We need a right-angle elbow for our 630 A busbar trunking, the low-voltage runs that feed machines and floors in factories. It turns the run in the plane of its wide faces, with three phases and a full neutral, neutral on the inside of the turn. Electrically it's 690 V, 50 Hz, 1000 V insulation, 8 kV impulse and 20 kA for one second, to IEC 61439-6. It hangs indoors at up to 40 °C and must reach IP54 once joined. At full current I want no more than 55 K rise and 80 W lost. The metal housing is also the protective earth, at least half as good a conductor as a phase.

Both ends go into our existing joint pack. That takes four tips 50 x 5 mm at 16 mm pitch, each bare for 40 mm, between two earth plates 3 mm thick, 103 mm high and 77 mm over their outer faces, which reach 5 mm past the tips. The plate on the neutral side needs a round-ended slot 12 mm wide and 20 mm deep for the pack's key, so nobody can fit the elbow upside down. The joint covers go on with M6 screws, two per face, 56 mm apart and 112 mm back from the plates' ends, on faces 103 mm apart. The section is 125 mm wide and 103 mm high, like our straight lengths, and it hangs on trapezes with M10 rods.

One fitter lifts it overhead, so keep it under 12 kg, and it should fit in a 430 mm square on plan. We'll make about 2,000 a year, as a mid-priced product. We're a busbar and sheet-metal shop, and that number won't pay for expensive tooling of its own: any costly tool has to serve the straight lengths too.

The designer's answer:

**What the corner has to survive**

Four loads shape this elbow: heat at 630 A, the thrust of a 20 kA fault, 8 kV across the gaps, and a fitter lifting it overhead.

The joint pack fixes the tips at 50 x 5 mm. With 2 mm edge radii that is 247 mm², or 2.6 A/mm². A phase is about 0.63 m long round the corner. In hot copper that is 0.056 milliohm, so 22 W a phase and 67 W for three; I allow 70 W. Aluminium of the same section has about 1.65 times the resistance and would lose 111 W against a limit of 80. The bars are copper ETP, tinned.

For a fault I take a 40 kA peak. Two thin conductors 6 mm apart would repel with 2e-7 x 40,000² / 0.006 = 53 kN/m. Wide flat bars feel about 0.3 of that, 16 kN/m, which is 3.8 kN on a leg 237 mm long. For 8 kV I need 8 mm of air between bare metal, and I set myself 14 mm of creepage.

**Bars packed solid, or spaced in air**

Spacing the bars in air at the joint's 16 mm pitch would avoid any fanning out. But the heat then has to cross air twice. About 0.3 m² of housing at 8 W/m²K rises 29 K with 70 W. Three bars in air have at most 0.21 m² of surface, which adds another 42 K even if every face works fully. That makes 71 K against 55.

So I pack the bars solid, on edge, each wound with 0.5 mm of polyester film rated for 130 °C. Four bars at 6 mm pitch make a pack 24 mm thick and 51 mm high, squeezed between two aluminium side rails. Sending 35 W through one 0.5 mm wall, 51 x 450 mm, costs about 4 K. The inner phases cross more walls, so I expect the hottest bar near 40 K. A 20 kA second adds about 43 K, which from 40 °C ambient ends near 123 °C, just inside the film's class if the 40 K holds. At the allowed 55 K it would be about 140 °C, so the film's short-time limit must be confirmed before release.

**Turning four bars through 90 degrees**

Separate legs bolted at the corner would lap two 5 mm bars in a 6 mm pitch, which doesn't fit. Each bar is therefore one piece, bent the easy way, across its 5 mm thickness. The centre-line radii are 8, 14, 20 and 26 mm about one centre, so the pack stays solid round the turn. The tightest inside radius is 5.5 mm, just over one thickness.

Beyond the housing the bars must open from 6 to 16 mm pitch. The outermost bars step out at 45 degrees over 15 mm of length. A moulded BMC comb on each edge of the pack then holds the pitch, its teeth reaching 12 mm down between the bars. The tips have 11 mm of air between them and 9 mm to the earth ears. Creepage to an ear is 10 mm of sleeve plus about 8 mm across the comb's end tooth.

**A housing that clamps, cools and earths**

A cast L-shaped housing would need a mould for the elbow alone. Two extruded sections, one for covers and one for rails, can serve the straight lengths as well; here I saw them and weld the corners. The material is 6063-T6. Covers and rails weigh 2.1 kg; steel at the same walls would be 6.1 kg and take the elbow to about 13 kg. Thinner steel could meet the mass, but it conducts earth current about a quarter as well.

The rail is a channel with a smooth 4 mm web against the pack, shallow ribs on its other face and 3 mm flanges under the covers. Treated as a strip 50 mm high held at its flanges, the web sees 6 x (16 x 50 / 8) / 4² = 38 MPa. The cover has a 3 mm web between lips that bring the section to 125 x 103 mm.

The pack's thickness varies with four bars and eight walls of film, and any gap to the rails costs cooling. Pre-drilled bolt holes would fix the rails' spacing before the pack is measured. Self-piercing rivets need no holes: a jig clamps the rails on the pack with 5 kN a leg, and the rivets lock whatever width results. They also cut through the paint and so bond rail to cover. Sixteen rivets put four on each rail leg, 950 N apiece on average in a fault. The clamping can leave up to 1250 N more on each, 2.2 kN in all, where I expect one to shear near 5 kN.

Above and below the pack a 2 mm gap is left, filled with 3 mm silicone sponge that the covers squeeze by a third.

**The ends**

Each end has two ears of bare 3 mm 5052 sheet. Their bent feet meet on the centre line and form a metal end wall round a 28 x 58 mm window for the pack. Polyurethane, cured in place, fills the window and the mouth behind it and covers the feet's seam.

Four zinc-plated steel brackets, stamped and bent to a C, tie ears to covers and carry the M6 threads for the joint covers. A tapped 3 mm cover would give M6 only three turns, so all threads are clinch nuts. The bolt slots are 6.4 mm wide across the leg, to centre the ears, and 8 mm long in the directions where the housing's sizes add up. The covers stop 1 mm short of the end wall, so they can't hold a foot off its bracket.

The neutral's ears have the key slot. Turned over, the elbow offers the key a plain ear and stops 20 mm short.

**Order of assembly**

1. Weld and powder coat the covers and rails, with contact seats masked, then press in the nuts.
2. Bend, tin and wrap the bars, nest them and push on the combs, with their tails bedded in sealant.
3. Clamp the rails on, lay in the liners and the sealant in the mouths, add the covers on wet silicone, and rivet. No welding happens near insulation.
4. Fit the brackets loosely and butt and bolt the ears. Slide each end against the rails, then tighten the brackets.
5. Fill the windows, then test earth continuity and insulation.

**Check against the brief**

- Section 125 x 103 mm: met.
- Plan size: 382.5 mm each way over the ears, met against 430.
- Mass: copper 5.5, housing 2.1, ears and brackets 1.0, the rest 0.5, so about 9.1 kg. Met against 12.
- Loss: about 70 W by calculation, met against 80.
- Temperature rise: about 40 K estimated against 55, to be tested.
- 8 kV and 1000 V: at least 8.4 mm of air with the play in slots and combs used up, and about 18 mm of creepage. The creepage is met against 14 mm. The air has only 0.4 mm over the 8 needed, so the bend tolerances of ears and bars must be added up before it counts as met; the impulse is to be tested.
- 20 kA for 1 s: to be tested. The outer rail has the longest span between rivets, 167 mm along each leg.
- Earth: at the key slot two ears leave 582 mm² of aluminium, worth about 204 mm² of copper, or 82 % of a phase. The whole path, with its short steel brackets, rivets and bolted faces, is to be tested.
- IP54: to be tested with joint covers on.
- Joint pack and joint covers: tips, ears, key slot and M6 threads are at the given sizes; a trial fit in a pack is still to be done.
- M10 rods: they pass through 11 x 16 mm slots, of which the rails' flanges leave 11 x 12 mm open. Met.
- Mechanical load to IEC 61439-6, as hung: to be tested.
- Tooling: both extrusions, the ears, the brackets and the combs can be shared with straight lengths. Met.
- Price: not costed.

Two trade-offs remain. The riveted body can't be opened, so a damaged elbow is replaced whole. And with the neutral on the inside and the key on its side, the opposite hand of turn has to be a separate article.

design.py (build123d, millimetres) builds the pieces and their assembly, and ends with product, the parts list, where each made piece names the folder of its shop programs. Its other words: bodies: what moves as one, the first standing still; joins: how the copies of a body hold; flexible: thin and springy; order: each copy with the way it comes from, and how far; stands: false if it is held, hung or bolted down; mounted: what a wall, door or bench holds; set: formed after fitting; part_of: the larger machine; in_place: wound, tied or threaded where it sits; carries: the load of its use; yearly: how many are made in a year; spec: the ratings, loads, sizes and flows of such a product; tools: tool points with their payload.

FILE: design.py
"""Sandwich busway, 90 degree horizontal elbow: 630 A, 690 V, three phases and neutral, housing as earth."""
from math import radians, tan

from build123d import *


# Housing. The centre lines of the legs cross at the origin and run along +x and +y.
WIDTH, HEIGHT = 125, 103
LEG = 225  # corner to the end wall, where the rails and the brackets meet the ears' feet
COVER_END = LEG - 1  # the covers stop short, so that they can't hold a foot off its bracket
WALL = 3  # cover web and rail flanges
EDGE_R = 0.5  # corners of the extrusions

# Conductors: 247 mm2, 2.6 A/mm2. Tips and ears enter the maker's own single-bolt joint pack, whose sizes no standard sets.
POLES = ["L1", "L2", "L3", "N"]  # from the outside of the turn inward
BAR_W, BAR_T, BAR_EDGE_R = 50, 5, 2
BAR_BEND_R = 8  # on the centre line, for the offsets and the neutral's corner
SLEEVE_T = 0.5  # four layers of film
PACK_PITCH = BAR_T + 2 * SLEEVE_T
PACK_T, PACK_H = len(POLES) * PACK_PITCH, BAR_W + 2 * SLEEVE_T
TIP_PITCH, TIP_END, TIP_BARE = 16, LEG + 90, 40  # 11 of air between tips, 9 to the ears
CHAMFER = 1.5  # on both faces, to lead the tips into the joint pack
FAN_START, FAN_ANGLE = LEG + 10, 45  # offset of the outermost bars
FAN_END = FAN_START + (len(POLES) - 1) / 2 * (TIP_PITCH - PACK_PITCH) / tan(radians(FAN_ANGLE))
EDGE_GAP, LINER_T, LINER_W = 2, 3, PACK_T - 1  # the covers squeeze the liners by a third

# Rails
RAIL_H = PACK_H + 2 * EDGE_GAP
RAIL_WEB = 4  # takes the bars' thrust in a fault
RAIL_BACK, RAIL_FACE, RAIL_EDGE = PACK_T / 2, PACK_T / 2 + RAIL_WEB, 42  # from the centre line
RAIL_ROOT_R = 2
RIBS, RIB_PITCH, RIB_R = 18, 2.2, 0.7
NOSE_R = BAR_BEND_R - PACK_PITCH / 2 + 1  # the inner rail's corner stands clear of the neutral's bend
MOUTH_R = 1.5  # the rails' ends are rounded where the sleeves leave them

# Covers, from the face that lies on the rails
COVER_H = (HEIGHT - RAIL_H) / 2
LIP_T, DRIP_H, BEAD_W = 2, 4, 4
WELD_PREP, WELD_PREP_END, PREP_OFFSET = 1.5, 51, 0.5  # chamfer along the mitre
SLOT_L, SLOT_W, SLOT_X, SLOT_Y = 16, 11, 172, 46  # an M10 hanger rod passes beside the rail
COVER_SLOTS = [(SLOT_X, side * SLOT_Y) for side in (-1, 1)]

# Weld beads, which stand proud on the covers' mitres and beside the corner plates
RIPPLE_D, RIPPLE_H, RIPPLE_PITCH = 7, 1, 4
MITRE_RIPPLES, CORNER_RIPPLES, CORNER_WELD_Y = 37, 5, 30

# Self-piercing rivets need no holes. They cut through the paint into the metal of cover and rail, and so earth the rail.
RIVET_D, RIVET_L, RIVET_HEAD, RIVET_Y = 5.3, 8, 7.8, 27.5
RIVET_FLARE, RIVET_DEPTH = 6.5, 7  # as set
DRAG_D, DRAG_END_D, DRAG_H = 10, 6, 2  # the cover's metal, which the rivet drags into the flange
BUTTON_D, BUTTON_H = 9.5, 2  # the flange's own metal, pressed into the riveter's die
OUTER_RIVETS, INNER_RIVETS = (5, SLOT_X), (70, SLOT_X)

# Ends, from the end wall
EAR_T, EAR_BEND_R, EAR_L, EAR_SPAN, CORNER_R = 3, 4, 95, 77, 6
THROAT_W, THROAT_H, THROAT_R = PACK_T + 4, PACK_H + 7, 2  # window round the pack; above and below it the feet meet
KEY_W, KEY_L = 12, 20  # notch in the neutral's ear for the joint pack's key, which stops a plain ear this far short
BRACKET_T, BRACKET_BEND_R = 2.5, 1.5
BRACKET_W, BRACKET_H = WIDTH - 2 * BEAD_W - 2, COVER_H - WALL
FOOT_L, TAB_L, TAB_W = 32, 28, 75
RELIEF_W, RELIEF_H = BRACKET_T, BRACKET_BEND_R + 1.5 * BRACKET_T  # bend reliefs beside the tab
BOLT_D, BOLT_L, BOLT_X, BOLT_Y, BOLT_WASHER_T = 6, 16, -17, 49, 1.6
BOLT_SLOT_W, BOLT_SLOT_L = 6.4, 8  # close across the leg, to centre the ears; long where the housing's sizes add up
CLINCH_HOLE = 8.75  # a tapped web would give the earth bond only 3 turns, so clinch nuts are added
COVER_BOLTS = [(LEG + BOLT_X, side * BOLT_Y) for side in (-1, 1)]
TAB_HOLE_X, TAB_HOLE_Y = -17, 28  # ISO metric M6, for the joint cover
EAR_BOLT_Y, EAR_BOLT_Z = 21.5, HEIGHT / 2 - BRACKET_H / 2  # from the middle of the pack

# Throat seal and tip spacer
SEAL_DEPTH, SEAL_LAP, SEAL_T = 10, 3, 2  # into the housing; over the feet, and how thick there
LINER_END = LEG - SEAL_DEPTH
SHELF_T, TAIL_L, TAIL_W = 2.5, 8, 22
TOOTH_X, TOOTH_L, TOOTH_H, TOOTH_R = 34, 6, 9, 2
LEAD_H, LEAD_ANGLE, DRAFT = 3, 20, 1
BAR_PLAY, EAR_PLAY = 0.15, 0.4
TOOTH_W, SPACER_W = TIP_PITCH - PACK_PITCH - 2 * BAR_PLAY, EAR_SPAN - 2 * EAR_T - 2 * EAR_PLAY

STANDING, HANGING = (Align.CENTER, Align.CENTER, Align.MIN), (Align.CENTER, Align.CENTER, Align.MAX)


def cover_section():
    """A web between two lips: tall and beaded on the outside, a short drip edge toward the rails."""
    with BuildSketch() as section:
        Rectangle(WIDTH, WALL, align=(Align.CENTER, Align.MIN))
        with Locations((WIDTH / 2, COVER_H)):
            Rectangle(LIP_T, COVER_H + DRIP_H, align=Align.MAX)
            Rectangle(BEAD_W, LIP_T, align=Align.MAX)
        mirror(about=Plane.YZ)
        fillet(section.vertices(), EDGE_R)
    return section.sketch


def mitre(hand=1):
    """The plane of the elbow's diagonal, facing a leg that runs along +x."""
    return Plane(origin=(0, 0, 0), z_dir=(1, -hand, 0))


def cover_rivets(hand):
    return [(x, -hand * RIVET_Y) for x in OUTER_RIVETS] + [(x, hand * RIVET_Y) for x in INNER_RIVETS]


def weld_prep(hand):
    """Ends of the chamfer's axis, which lies just beyond the mitre."""
    off = -mitre(hand).z_dir * PREP_OFFSET
    return [(x + off.X, hand * x + off.Y) for x in (-WELD_PREP_END, WELD_PREP_END)]


def cover_blank(hand):
    """As it is before riveting."""
    with BuildPart() as cover:
        with BuildSketch(Plane.YZ.offset(COVER_END)):
            add(cover_section())
        extrude(amount=-COVER_END - WIDTH)
        split(bisect_by=mitre(hand))
        with BuildSketch():
            with Locations(*COVER_SLOTS):
                SlotOverall(SLOT_L, SLOT_W, rotation=90)
            with Locations(*COVER_BOLTS):
                Circle(CLINCH_HOLE / 2)
        extrude(amount=WALL, mode=Mode.SUBTRACT)
        with BuildSketch(Plane.XY.offset(WALL)):
            SlotArc(Edge.make_line(*weld_prep(hand)), 2 * (WELD_PREP + PREP_OFFSET))
        extrude(amount=-WELD_PREP - PREP_OFFSET / 2, taper=45, mode=Mode.SUBTRACT)
    return cover.part


def dragged():
    """What a rivet draws down from the cover's underside."""
    with BuildPart() as cone:
        Cone(DRAG_END_D / 2, DRAG_D / 2, DRAG_H, align=HANGING)
    return cone.part


def riveted_cover(hand):
    with BuildPart() as cover:
        add(cover_blank(hand))
        with Locations(*cover_rivets(hand)):
            add(dragged())
            add(Pos(0, 0, WALL) * make_rivet(), mode=Mode.SUBTRACT)
    return cover.part


def make_cover_half_a():
    return riveted_cover(1)


def make_cover_half_b():
    return riveted_cover(-1)


def rail_section():
    """A channel with a smooth back for the pack and cooling ribs between its flanges."""
    with BuildSketch() as section:
        with Locations((RAIL_BACK, 0)):
            Rectangle(RAIL_EDGE - RAIL_BACK, RAIL_H, align=(Align.MIN, Align.CENTER))
        with Locations((RAIL_FACE, 0)):
            Rectangle(RAIL_EDGE, RAIL_H - 2 * WALL, align=(Align.MIN, Align.CENTER), mode=Mode.SUBTRACT)
        backs, roots, tips = section.vertices().group_by(Axis.X)
        fillet(backs + tips, EDGE_R)
        fillet(roots, RAIL_ROOT_R)
        with Locations((RAIL_FACE, 0)), GridLocations(0, RIB_PITCH, 1, RIBS):
            Circle(RIB_R)
    return section.sketch


def square_corner(x, radius, way):
    """What rounding takes off a rail's back at x; way points into the rail."""
    with BuildSketch() as corner:
        with Locations((x + way * radius / 2, RAIL_BACK + radius / 2)):
            Rectangle(radius, radius)
        with Locations((x + way * radius, RAIL_BACK + radius)):
            Circle(radius, mode=Mode.SUBTRACT)
    return corner.sketch


def rail_blank(start):
    """As it is before riveting."""
    with BuildPart() as leg:
        with BuildSketch(Plane.YZ.offset(start)):
            add(rail_section())
        extrude(amount=LEG - start)
        extrude(square_corner(LEG, MOUTH_R, -1), amount=RAIL_H, both=True, mode=Mode.SUBTRACT)
    return leg.part


def inner_rail_blank():
    """Mitred, with the point rounded so that it can't cut the sleeve."""
    with BuildPart() as leg:
        add(rail_blank(RAIL_BACK))
        split(bisect_by=mitre())
        extrude(square_corner(RAIL_BACK, NOSE_R, 1), amount=RAIL_H, both=True, mode=Mode.SUBTRACT)
    return leg.part


def riveted_rail(blank, stations):
    """Each rivet flares inside the flange and raises a button there, without breaking through."""
    with BuildPart() as button:
        Cylinder(BUTTON_D / 2, BUTTON_H, align=HANGING)
        fillet(button.edges().sort_by(Axis.Z)[0], BUTTON_H / 2)
    with BuildPart() as leg:
        add(blank)
        with Locations(*[Pos(x, RIVET_Y) * Rot(turn, 0, 0) * Pos(0, 0, RAIL_H / 2) for x in stations for turn in (0, 180)]):
            add(Pos(0, 0, -WALL) * button.part)
            add(dragged(), mode=Mode.SUBTRACT)
            add(Pos(0, 0, WALL) * make_rivet(), mode=Mode.SUBTRACT)
    return leg.part


def make_outer_rail_long():
    """Its web runs past the short leg's web and closes the corner."""
    return riveted_rail(rail_blank(-RAIL_FACE), OUTER_RIVETS)


def make_outer_rail_short():
    return riveted_rail(rail_blank(-RAIL_BACK), OUTER_RIVETS)


def make_inner_rail():
    return riveted_rail(inner_rail_blank(), INNER_RIVETS)


def make_corner_plate():
    """Fills the open corner between the outer rail's flanges."""
    with BuildPart() as plate:
        Box(RAIL_EDGE - RAIL_FACE, RAIL_EDGE - RAIL_BACK, WALL, align=(Align.MIN, Align.MIN, Align.CENTER))
    return plate.part


def weld_bead(ripples):
    """A row of overlapping low domes along x."""
    radius = RIPPLE_D ** 2 / (8 * RIPPLE_H) + RIPPLE_H / 2
    with BuildPart() as bead:
        with Locations((0, 0, RIPPLE_H - radius)), GridLocations(RIPPLE_PITCH, 0, ripples, 1):
            Sphere(radius, rotation=(0, 0, 90))
        split(bisect_by=Plane.XY)
    return bead.part


def make_mitre_weld():
    """Its root fills the chamfer between two cover halves."""
    with BuildPart() as weld:
        add(weld_bead(MITRE_RIPPLES))
        with BuildSketch():
            SlotCenterToCenter((MITRE_RIPPLES - 1) * RIPPLE_PITCH, 2 * WELD_PREP)
        extrude(amount=PREP_OFFSET - WELD_PREP, taper=45)
    return weld.part


def make_corner_weld():
    return weld_bead(CORNER_RIPPLES)


def bar_corners(pole, end=TIP_END):
    """Centre line of a conductor: tip, offset, corner, offset, tip."""
    lane = POLES.index(pole) - (len(POLES) - 1) / 2
    packed, spread = lane * PACK_PITCH, lane * TIP_PITCH
    leg = [(end, spread), (FAN_END, spread), (FAN_START, packed)]
    return leg + [(packed, packed)] + [(y, x) for x, y in reversed(leg)]


def bar_radii(pole):
    """At each of its five bends."""
    corner = BAR_BEND_R + POLES[::-1].index(pole) * PACK_PITCH
    return [BAR_BEND_R, BAR_BEND_R, corner, BAR_BEND_R, BAR_BEND_R]


def make_bar(pole):
    corners = bar_corners(pole)
    with BuildPart() as bar:
        with BuildLine():
            FilletPolyline(*corners, radius=bar_radii(pole))
        with BuildSketch(Plane.YZ.shift_origin((0, corners[0][1], 0)).offset(TIP_END)):
            RectangleRounded(BAR_T, BAR_W, BAR_EDGE_R)
        sweep()
        with BuildSketch():
            with Locations(corners[0]), GridLocations(0, BAR_T, 1, 2):
                RegularPolygon(CHAMFER, 4)
            mirror(about=mitre())
        extrude(amount=BAR_W, both=True, mode=Mode.SUBTRACT)
    return bar.part


def make_sleeve(pole):
    """Film tape as it lies wound on its bar; it leaves the tinned tips bare."""
    corners = bar_corners(pole, TIP_END - TIP_BARE)
    with BuildPart() as sleeve:
        with BuildLine():
            FilletPolyline(*corners, radius=bar_radii(pole))
        with BuildSketch(Plane.YZ.shift_origin((0, corners[0][1], 0)).offset(TIP_END - TIP_BARE)):
            RectangleRounded(PACK_PITCH, PACK_H, BAR_EDGE_R + SLEEVE_T)
            RectangleRounded(BAR_T, BAR_W, BAR_EDGE_R, mode=Mode.SUBTRACT)
        sweep()
    return sleeve.part


def make_edge_liner():
    """Sponge strip that lies between the rails and presses on the edges of the bars; drawn at its free thickness."""
    with BuildPart() as liner:
        with BuildSketch(Plane.YZ.offset(LINER_END)):
            Rectangle(LINER_W, LINER_T)
        extrude(amount=-LINER_END - LINER_W)
        split(bisect_by=mitre())
    return liner.part


def make_throat_seal():
    """Cured in place: it fills the housing's mouth, the grooves between the bars and the window, and covers the feet's seam."""
    with BuildPart() as seal:
        with BuildSketch():
            Rectangle(SEAL_DEPTH, PACK_T / 2, align=(Align.MAX, Align.MIN))
            add(square_corner(0, MOUTH_R, -1))
            mirror(about=Plane.XZ)
        extrude(amount=RAIL_H / 2, both=True)
        with BuildSketch(Plane.YZ):
            RectangleRounded(THROAT_W, THROAT_H, THROAT_R)
        extrude(amount=EAR_T)
        with BuildSketch(Plane.YZ.offset(EAR_T)):
            RectangleRounded(THROAT_W + 2 * SEAL_LAP, THROAT_H + 2 * SEAL_LAP, THROAT_R + SEAL_LAP)
            Rectangle(2 * SEAL_LAP, HEIGHT)
        extrude(amount=SEAL_T)
        with BuildSketch(Plane.YZ), GridLocations(PACK_PITCH, 0, len(POLES), 1):
            RectangleRounded(PACK_PITCH, PACK_H, BAR_EDGE_R + SLEEVE_T)
        extrude(amount=SEAL_DEPTH, both=True, mode=Mode.SUBTRACT)
        with Locations(*[(TAIL_L / 2, 0, side * (PACK_H + SHELF_T) / 2) for side in (-1, 1)]):
            Box(TAIL_L, TAIL_W, SHELF_T, mode=Mode.SUBTRACT)
    return seal.part


def make_earth_ear():
    """Bare plate that carries the earth into the joint pack; its foot is one half of the end wall."""
    with BuildPart() as ear:
        with BuildSketch() as section:
            with Locations((0, EAR_SPAN / 2)):
                Rectangle(EAR_L, EAR_T, align=(Align.MIN, Align.MAX))
                Rectangle(EAR_T, EAR_SPAN / 2, align=(Align.MIN, Align.MAX))
            fillet(section.vertices().sort_by_distance((0, EAR_SPAN / 2))[0], EAR_BEND_R + EAR_T)
            fillet(section.vertices().sort_by_distance((EAR_T, EAR_SPAN / 2 - EAR_T))[0], EAR_BEND_R)
        extrude(amount=HEIGHT / 2, both=True)
        fillet(ear.edges().filter_by(Axis.Y).group_by(Axis.X)[-1], CORNER_R)
        with BuildSketch(Plane.YZ):
            RectangleRounded(THROAT_W, THROAT_H, THROAT_R)
            with Locations((EAR_BOLT_Y, EAR_BOLT_Z), (EAR_BOLT_Y, -EAR_BOLT_Z)):
                SlotOverall(BOLT_SLOT_L, BOLT_SLOT_W, rotation=90)
        extrude(amount=EAR_T, mode=Mode.SUBTRACT)
    return ear.part


def make_neutral_ear():
    """The earth ear beside the neutral. Its notch marks that side, and an elbow that is turned over won't enter the joint pack."""
    with BuildPart() as ear:
        add(make_earth_ear())
        with BuildSketch(Plane.XZ), Locations((EAR_L, 0)):
            SlotOverall(2 * KEY_L, KEY_W)
        extrude(amount=-EAR_SPAN / 2, mode=Mode.SUBTRACT)
    return ear.part


def make_end_bracket():
    """A C: the foot is bolted to the cover, the back carries the ears, the tab takes the joint cover."""
    outer_r = BRACKET_BEND_R + BRACKET_T
    with BuildPart() as bracket:
        with BuildSketch(Plane.XZ) as section:
            Rectangle(FOOT_L, BRACKET_H, align=(Align.MAX, Align.MIN))
            fillet(section.vertices().group_by(Axis.X)[-1], outer_r)
            with Locations((-BRACKET_T, BRACKET_T)):
                RectangleRounded(2 * FOOT_L, BRACKET_H - 2 * BRACKET_T, BRACKET_BEND_R,
                                 align=(Align.MAX, Align.MIN), mode=Mode.SUBTRACT)
        extrude(amount=BRACKET_W / 2, both=True)
        with BuildSketch(Plane.XY.offset(BRACKET_H)):  # the tab's outline
            Rectangle(2 * FOOT_L, BRACKET_W)
            RectangleRounded(2 * TAB_L, TAB_W, CORNER_R, mode=Mode.SUBTRACT)
        extrude(amount=-RELIEF_H, mode=Mode.SUBTRACT)
        with BuildSketch(Plane.YZ):  # shoulders beside the tab, beyond its bend reliefs
            with Locations((0, BRACKET_H - RELIEF_H / 2)):
                Rectangle(BRACKET_W, RELIEF_H)
                Rectangle(TAB_W + 2 * RELIEF_W, RELIEF_H, mode=Mode.SUBTRACT)
        extrude(amount=-BRACKET_T)
        with BuildSketch(), Locations((BOLT_X, BOLT_Y), (BOLT_X, -BOLT_Y)):
            SlotOverall(BOLT_SLOT_L, BOLT_SLOT_W)
        extrude(amount=BRACKET_T, mode=Mode.SUBTRACT)
        with Locations(*[(TAB_HOLE_X, side * TAB_HOLE_Y, BRACKET_H) for side in (-1, 1)]):
            Hole(CLINCH_HOLE / 2, BRACKET_T)
        with Locations(Plane.YZ), Locations(*[(side * EAR_BOLT_Y, BRACKET_H / 2) for side in (-1, 1)]):
            Hole(CLINCH_HOLE / 2, BRACKET_T)
    return bracket.part


def make_tip_spacer():
    """A comb, pressed onto the bars' edges to set their pitch; its tail is trapped in the throat."""
    outline = [(0, TAIL_W / 2), (TAIL_L, TAIL_W / 2), (TOOTH_X, SPACER_W / 2), (TOOTH_X + TOOTH_L, SPACER_W / 2)]
    end_w = (SPACER_W + TOOTH_W - len(POLES) * TIP_PITCH) / 2
    with BuildPart() as spacer:
        with BuildSketch():
            Polygon(*[(x, -y) for x, y in outline], *reversed(outline), align=None)
        extrude(amount=SHELF_T)
        with BuildSketch(Plane.XY.offset(SHELF_T)), Locations((TOOTH_X + TOOTH_L / 2, 0)):  # a rib ties the teeth together
            Rectangle(TOOTH_L, SPACER_W)
        extrude(amount=SHELF_T, taper=DRAFT)
        with BuildSketch(), Locations((TOOTH_X + TOOTH_L / 2, 0)):
            with GridLocations(0, TIP_PITCH, 1, len(POLES) - 1):
                RectangleRounded(TOOTH_L, TOOTH_W, TOOTH_R)
            with GridLocations(0, SPACER_W - end_w, 1, 2):
                RectangleRounded(TOOTH_L, end_w, TOOTH_R)
        extrude(amount=-TOOTH_H, taper=DRAFT)
        extrude(spacer.faces().group_by(Axis.Z)[0], amount=LEAD_H, taper=LEAD_ANGLE)
    return spacer.part


def make_rivet():
    """As set: flush in the cover and flared in the rail's flange. It is drawn solid with the slug that it holds"""
    with BuildPart() as rivet:
        Cone(RIVET_D / 2, RIVET_HEAD / 2, (RIVET_HEAD - RIVET_D) / 2, align=HANGING)
        Cylinder(RIVET_D / 2, WALL + DRAG_H, align=HANGING)
        with Locations((0, 0, -WALL - DRAG_H)):
            Cone(RIVET_FLARE / 2, RIVET_D / 2, RIVET_DEPTH - WALL - DRAG_H, align=HANGING)
    return rivet.part


def make_bracket_bolt(plain_d=14, spring_d=12, across_flats=10, head_h=4, cross_l=6, cross_w=1.2):
    """Cross-recessed hexagon bolt with a captive conical washer, pressed flat on a plain one."""
    seat = 2 * BOLT_WASHER_T
    with BuildPart() as bolt:
        Cylinder(plain_d / 2, BOLT_WASHER_T, align=STANDING)
        Cylinder(spring_d / 2, seat, align=STANDING)
        with BuildSketch(Plane.XY.offset(seat)):
            RegularPolygon(across_flats / 2, 6, major_radius=False)
        extrude(amount=head_h)
        with Locations((0, 0, seat)):
            Cylinder(BOLT_D / 2, BOLT_L, align=HANGING)
        with BuildSketch(Plane.XY.offset(seat + head_h)):
            Rectangle(cross_l, cross_w)
            Rectangle(cross_w, cross_l)
        extrude(amount=-head_h / 2, mode=Mode.SUBTRACT)
    return bolt.part


def make_clinch_nut(body_d=11, body_h=4, shank_h=0.9):
    with BuildPart() as nut:
        Cylinder(body_d / 2, body_h, align=STANDING)
        Cylinder(CLINCH_HOLE / 2, shank_h, align=HANGING)
        Hole(BOLT_D / 2)
    return nut.part


if __name__ == "__main__":
    cover_a, cover_b, inner_rail = make_cover_half_a(), make_cover_half_b(), make_inner_rail()
    corner_plate, liner, seal = make_corner_plate(), make_edge_liner(), make_throat_seal()
    ear, neutral_ear, bracket, spacer = make_earth_ear(), make_neutral_ear(), make_end_bracket(), make_tip_spacer()
    rivet, bolt, nut = make_rivet(), make_bracket_bolt(), make_clinch_nut()
    mitre_weld, corner_weld = make_mitre_weld(), make_corner_weld()

    right = Pos(0, 0, HEIGHT / 2)
    left, over = right * Rot(0, 0, 90), Rot(180, 0, 0)
    a_places, b_places = [right, left * over], [left, right * over]  # top, bottom; +y is the neutral's side of A
    end = Pos(LEG, 0, 0)
    sides = [leg * turn * end for leg in (right, left) for turn in (Rot(), over)]
    on_rails, on_cover, outward = Pos(0, 0, RAIL_H / 2), Pos(0, 0, RAIL_H / 2 + WALL), Rot(0, 90, 0)
    rivet_places = [place * on_cover * Pos(x, y) for hand, places in ((1, a_places), (-1, b_places))
                    for place in places for x, y in cover_rivets(hand)]
    corner_seams = [Pos(-RAIL_FACE, -CORNER_WELD_Y) * Rot(0, 0, 90), Pos(-CORNER_WELD_Y, -RAIL_BACK)]
    foot_places = [side * on_rails * Pos(BOLT_X, y) for side in sides for y in (-BOLT_Y, BOLT_Y)]
    back_places = [side * Pos(0, y, EAR_BOLT_Z) * outward for side in sides for y in (-EAR_BOLT_Y, EAR_BOLT_Y)]
    tab_places = [side * Pos(TAB_HOLE_X, y, HEIGHT / 2) for side in sides for y in (-TAB_HOLE_Y, TAB_HOLE_Y)]

    assembly = Compound(children=[
        *[place * on_rails * cover_a for place in a_places],  # Cover half A
        *[place * on_rails * cover_b for place in b_places],  # Cover half B
        *[right * Rot(0, 0, 45) * turn * on_cover * mitre_weld for turn in (Rot(), over)],  # Mitre weld
        right * over * make_outer_rail_long(),  # Outer rail long-1
        left * make_outer_rail_short(),  # Outer rail short-1
        *[right * Pos(-RAIL_EDGE, -RAIL_EDGE, z * (RAIL_H - WALL) / 2) * corner_plate for z in (1, -1)],  # Corner plate
        *[right * seam * turn * Pos(0, 0, WALL - RAIL_H / 2) * corner_weld for turn in (over, Rot()) for seam in corner_seams],  # Corner weld
        *[place * inner_rail for place in a_places],  # Inner rail
        right * make_bar("L1"),  # Bar L1-1
        right * make_bar("L2"),  # Bar L2-1
        right * make_bar("L3"),  # Bar L3-1
        right * make_bar("N"),  # Bar N-1
        right * make_sleeve("L1"),  # Sleeve L1-1
        right * make_sleeve("L2"),  # Sleeve L2-1
        right * make_sleeve("L3"),  # Sleeve L3-1
        right * make_sleeve("N"),  # Sleeve N-1
        *[Pos(0, 0, z * (PACK_H + LINER_T) / 2) * place * liner for z in (1, -1) for place in a_places],  # Edge liner
        *[place * rivet for place in rivet_places],  # Rivet
        *[side * Pos(0, 0, PACK_H / 2) * spacer for side in sides],  # Tip spacer
        *[side * on_cover * bracket for side in sides],  # End bracket
        *[place * over * nut for place in foot_places],  # Clinch nut
        *[place * Pos(0, 0, -BRACKET_T) * over * nut for place in back_places + tab_places],  # Clinch nut
        *[place * Pos(0, 0, WALL + BRACKET_T) * bolt for place in foot_places],  # Bracket bolt
        *[place * Pos(0, 0, EAR_T) * bolt for place in back_places],  # Bracket bolt
        *[place * end * neutral_ear for place in a_places],  # Neutral ear
        *[place * end * ear for place in b_places],  # Earth ear
        *[leg * end * seal for leg in (right, left)],  # Throat seal
    ])


def copies(name, numbers):
    return [f"{name}-{n}" for n in numbers]


def step(way, length):
    return [length * v for v in way]


UP, DOWN, ALONG_X, ALONG_Y = [0, 0, 1], [0, 0, -1], [1, 0, 0], [0, 1, 0]
OUTSIDE = [-1, -1, 0]
PAINTED = {"material": "aluminium 6063-T6", "finish": "#d9dad0 paint"}
PIERCED = {**PAINTED, "set": True}  # by the rivets
BARE = {"material": "aluminium 5052-H32", "finish": "aluminium"}
RIGHT_RAILS = ["Outer rail long-1"] * len(OUTER_RIVETS) + ["Inner rail-1"] * len(INNER_RIVETS)
LEFT_RAILS = ["Outer rail short-1"] * len(OUTER_RIVETS) + ["Inner rail-2"] * len(INNER_RIVETS)
RIVETED = RIGHT_RAILS + LEFT_RAILS + LEFT_RAILS + RIGHT_RAILS
SIDES = [  # at each bracket: its cover half, the way of its leg, and the way that it faces
    ("Cover half A-1", ALONG_X, UP), ("Cover half B-2", ALONG_X, DOWN), ("Cover half B-1", ALONG_Y, UP), ("Cover half A-2", ALONG_Y, DOWN)]
FOOT, BACK, TAB = range(3)


def pair(name, face, side):
    """The two nuts or bolts at one face of a bracket."""
    last = 2 * (face * len(SIDES) + side)
    return copies(name, (last - 1, last))


def cover_steps(first, second):
    """Welded and coated before the nuts go in."""
    (half, _, facing), (other, _, _) = SIDES[first - 1], SIDES[second - 1]
    return [{"put": [half]}, {"put": [other], "from": ALONG_Y, "travel": 150},
            {"put": [f"Mitre weld-{first}"], "from": facing, "travel": 30},
            {"put": pair("Clinch nut", FOOT, first) + pair("Clinch nut", FOOT, second), "from": step(facing, -1), "travel": 20}]


def bracket_steps(n, leg, facing):
    """Plated before the nuts go in, from the open side of the C."""
    return [{"put": [f"End bracket-{n}"]},
            {"put": pair("Clinch nut", BACK, n), "from": step(leg, -1), "travel": 40},
            {"put": pair("Clinch nut", TAB, n), "path": [step(facing, -2), step(leg, -30)]}]


product = {
    "name": "Busway horizontal elbow, 630 A",
    "yearly": 2000,
    "part_of": "busway run",
    "pieces": {
        "Cover half A": {"folder": "cover_half_a", **PIERCED},
        "Cover half B": {"folder": "cover_half_b", **PIERCED},
        "Outer rail long": {"folder": "outer_rail_long", **PIERCED},
        "Outer rail short": {"folder": "outer_rail_short", **PIERCED},
        "Corner plate": {"folder": "corner_plate", **PAINTED},
        "Inner rail": {"folder": "inner_rail", **PIERCED},
        **{name: {"bought": "TIG filler rod 2.4, ER5356", "material": "aluminium 5083", "finish": PAINTED["finish"]}
           for name in ("Mitre weld", "Corner weld")},
        **{f"Bar {pole}": {"folder": f"bar_{pole.lower()}", "material": "copper ETP", "finish": "tin"} for pole in POLES},
        # one bought tape, which the maker winds on each bar; its four layers are drawn as one wall
        **{f"Sleeve {pole}": {"bought": "polyester insulating film tape 0.125, class B (130 C), for 1000 V", "material": "polyester film",
                              "finish": "black plastic", "flexible": True, "grams": 42} for pole in POLES},
        "Edge liner": {"folder": "edge_liner", "material": "foam", "finish": "dark red rubber"},  # closed-cell silicone sponge
        "Rivet": {"bought": f"self-piercing rivet {RIVET_D}x{RIVET_L}, countersunk, zinc-tin coated", "material": "bolt steel 23MnB4",
                  "finish": "zinc steel", "set": True, "grams": 1},
        "Tip spacer": {"folder": "tip_spacer", "material": "BMC", "finish": "light grey plastic"},
        "End bracket": {"folder": "end_bracket", "material": "steel DC01", "finish": "zinc steel"},
        "Clinch nut": {"bought": f"CLINCH M{BOLT_D}", "finish": "zinc steel"},
        "Bracket bolt": {"bought": f"hexagon bolt M{BOLT_D}x{BOLT_L} 8.8 with cross recess, captive conical and plain washers, thread sealant",
                         "material": "bolt steel 23MnB4", "finish": "zinc steel", "grams": 8,
                         "threads": [{"male": True, "d": BOLT_D, "pitch": 1, "from": [0, 0, 0], "to": [0, 0, 2 * BOLT_WASHER_T - BOLT_L]}]},
        "Neutral ear": {"folder": "neutral_ear", **BARE},
        "Earth ear": {"folder": "earth_ear", **BARE},
        "Throat seal": {"folder": "throat_seal", "material": "cast polyurethane", "finish": "light grey plastic"},
    },
    "spec": {
        "volts": 690, "amps": 630, "hz": 50, "ka": 20, "bil_kv": 8, "watts_lost": 70, "cooling": "AN",  # a breaker upstream protects it
        "ip": 54,  # once the joint covers are on
        "grams": 9000, "size": [WIDTH / 2 + LEG + EAR_L, WIDTH / 2 + LEG + EAR_L, HEIGHT],
        "mates": [*[[f"Bar {pole}-1", f"bar {BAR_W}x{BAR_T}"] for pole in POLES],
                  *[[pair("Clinch nut", TAB, n)[0], f"M{BOLT_D}"] for n in range(1, 5)],
                  *[[name, "busway joint pack, earth slot"] for name in copies("Earth ear", (1, 2))],
                  *[[name, "busway joint pack, keyed earth slot"] for name in copies("Neutral ear", (1, 2))]],
        "swap": {"pull": UP, "grip": "Cover half A-1", "live": False, "tools": True},  # after both joint packs are out
        # the bars' thrust at 40 kA peak acts on both rails at once and cancels in the covers; each is stated alone
        "loads": [{"on": "Outer rail long-1", "newtons": 3800, "way": [0, -1, 0]},
                  {"on": "Inner rail-1", "newtons": 3800, "way": ALONG_Y}],
    },
    "stands": False,
    "mounted": ["Cover half A-2", "Cover half B-2"],  # clamped on trapeze hangers
    "carries": [{"on": ["Cover half A-1", "Cover half B-1"], "newtons": 900}],  # 90 kg, the heavy load of IEC 61439-6
    "bodies": {"elbow": []},
    "joins": [  # TIG seams, made before the powder coat; the rails are welded from outside and dressed flush toward pack and covers
        ["Cover half A-1", "Cover half B-1", "weld"],
        ["Cover half A-2", "Cover half B-2", "weld"],
        ["Outer rail long-1", "Outer rail short-1", "weld"],
        *[[plate, leg, "weld"] for plate in copies("Corner plate", (1, 2)) for leg in ("Outer rail long-1", "Outer rail short-1")],
        ["Inner rail-1", "Inner rail-2", "weld"],
        *[[f"Mitre weld-{n}", f"Cover half A-{n}", "weld"] for n in (1, 2)],
        *[[f"Corner weld-{n}", f"Corner plate-{plate}", "weld"] for n, plate in enumerate((1, 1, 2, 2), 1)],
        *[[nut, sheet, "press"] for n, (half, _, _) in enumerate(SIDES, 1)
          for face, sheet in ((FOOT, half), (BACK, f"End bracket-{n}"), (TAB, f"End bracket-{n}")) for nut in pair("Clinch nut", face, n)],
        *[[f"Rivet-{n}", leg, "stake"] for n, leg in enumerate(RIVETED, 1)],  # set with a C-frame riveter
        *[[f"Throat seal-{n}", other, "glue"] for n in (1, 2) for other in ("Sleeve L1-1", "Sleeve N-1", f"Neutral ear-{n}",
                                                                             *copies("Tip spacer", (2 * n - 1, 2 * n)))],
    ],
    "order": [
        {"group": "top cover", "steps": cover_steps(1, 3)},
        {"group": "bottom cover", "steps": cover_steps(2, 4)},
        {"group": "outer rail", "steps": [
            {"put": ["Outer rail long-1"]},
            {"put": ["Outer rail short-1"], "from": ALONG_Y, "travel": 30},
            {"put": copies("Corner plate", (1, 2)), "from": OUTSIDE, "travel": 50},
            {"put": copies("Corner weld", range(1, 5)), "from": OUTSIDE, "travel": 50}]},
        {"group": "inner rail", "steps": [{"put": ["Inner rail-1"]}, {"put": ["Inner rail-2"], "from": ALONG_Y, "travel": 50}]},
        *[{"group": f"bracket {n}", "steps": bracket_steps(n, leg, facing)} for n, (_, leg, facing) in enumerate(SIDES, 1)],
        *[{"group": pole, "steps": [{"put": [f"Bar {pole}-1"]}, {"put": [f"Sleeve {pole}-1"], "in_place": "wound"}]} for pole in POLES],
        {"put": ["@L1"]},
        *[{"put": [f"@{pole}"], "from": UP, "travel": 60} for pole in POLES[1:]],
        *[{"put": [f"Tip spacer-{n}"], "from": facing, "travel": 20} for n, (_, _, facing) in enumerate(SIDES, 1)],
        # a jig clamps the rails on the pack with 5 kN a leg until the rivets are set, so they fit it whatever its thickness
        {"put": ["@outer rail"], "from": OUTSIDE, "travel": 100},
        {"put": ["@inner rail"], "from": UP, "travel": 70},
        *[{"put": [f"Edge liner-{n}"], "from": way, "travel": 20} for n, way in enumerate((UP, UP, DOWN, DOWN), 1)],
        # a film of wet silicone, clear of the rivets' bare lands, seals the rails to the covers; it isn't drawn
        {"put": ["@bottom cover"], "from": DOWN, "travel": 30},
        {"put": ["@top cover"], "from": UP, "travel": 30},
        {"put": copies("Rivet", (1, 2, 3, 4, 9, 10, 11, 12)), "from": UP, "travel": 40},
        {"put": copies("Rivet", (5, 6, 7, 8, 13, 14, 15, 16)), "from": DOWN, "travel": 40},
        # the aluminium under brackets and ears is brushed and closed with joint compound, which isn't drawn
        *[{"put": put, "from": facing, "travel": 40}
          for n, (_, _, facing) in enumerate(SIDES, 1) for put in ([f"@bracket {n}"], pair("Bracket bolt", FOOT, n))],
        *[{"put": [name], "from": way, "travel": 60} for name, way in (
            ("Neutral ear-1", ALONG_Y), ("Earth ear-2", [0, -1, 0]), ("Neutral ear-2", ALONG_X), ("Earth ear-1", [-1, 0, 0]))],
        # the ears are butted and bolted first, to 10 Nm; then the brackets slide in their slots until the feet meet the rails, and are tightened
        *[{"put": pair("Bracket bolt", BACK, n), "from": leg, "travel": 110} for n, (_, leg, _) in enumerate(SIDES, 1)],
        # its first part is laid under the combs' tails and in the mouth before the covers go on; the window is filled last, wet on wet
        {"put": copies("Throat seal", (1, 2)), "in_place": "poured"},
    ],
}
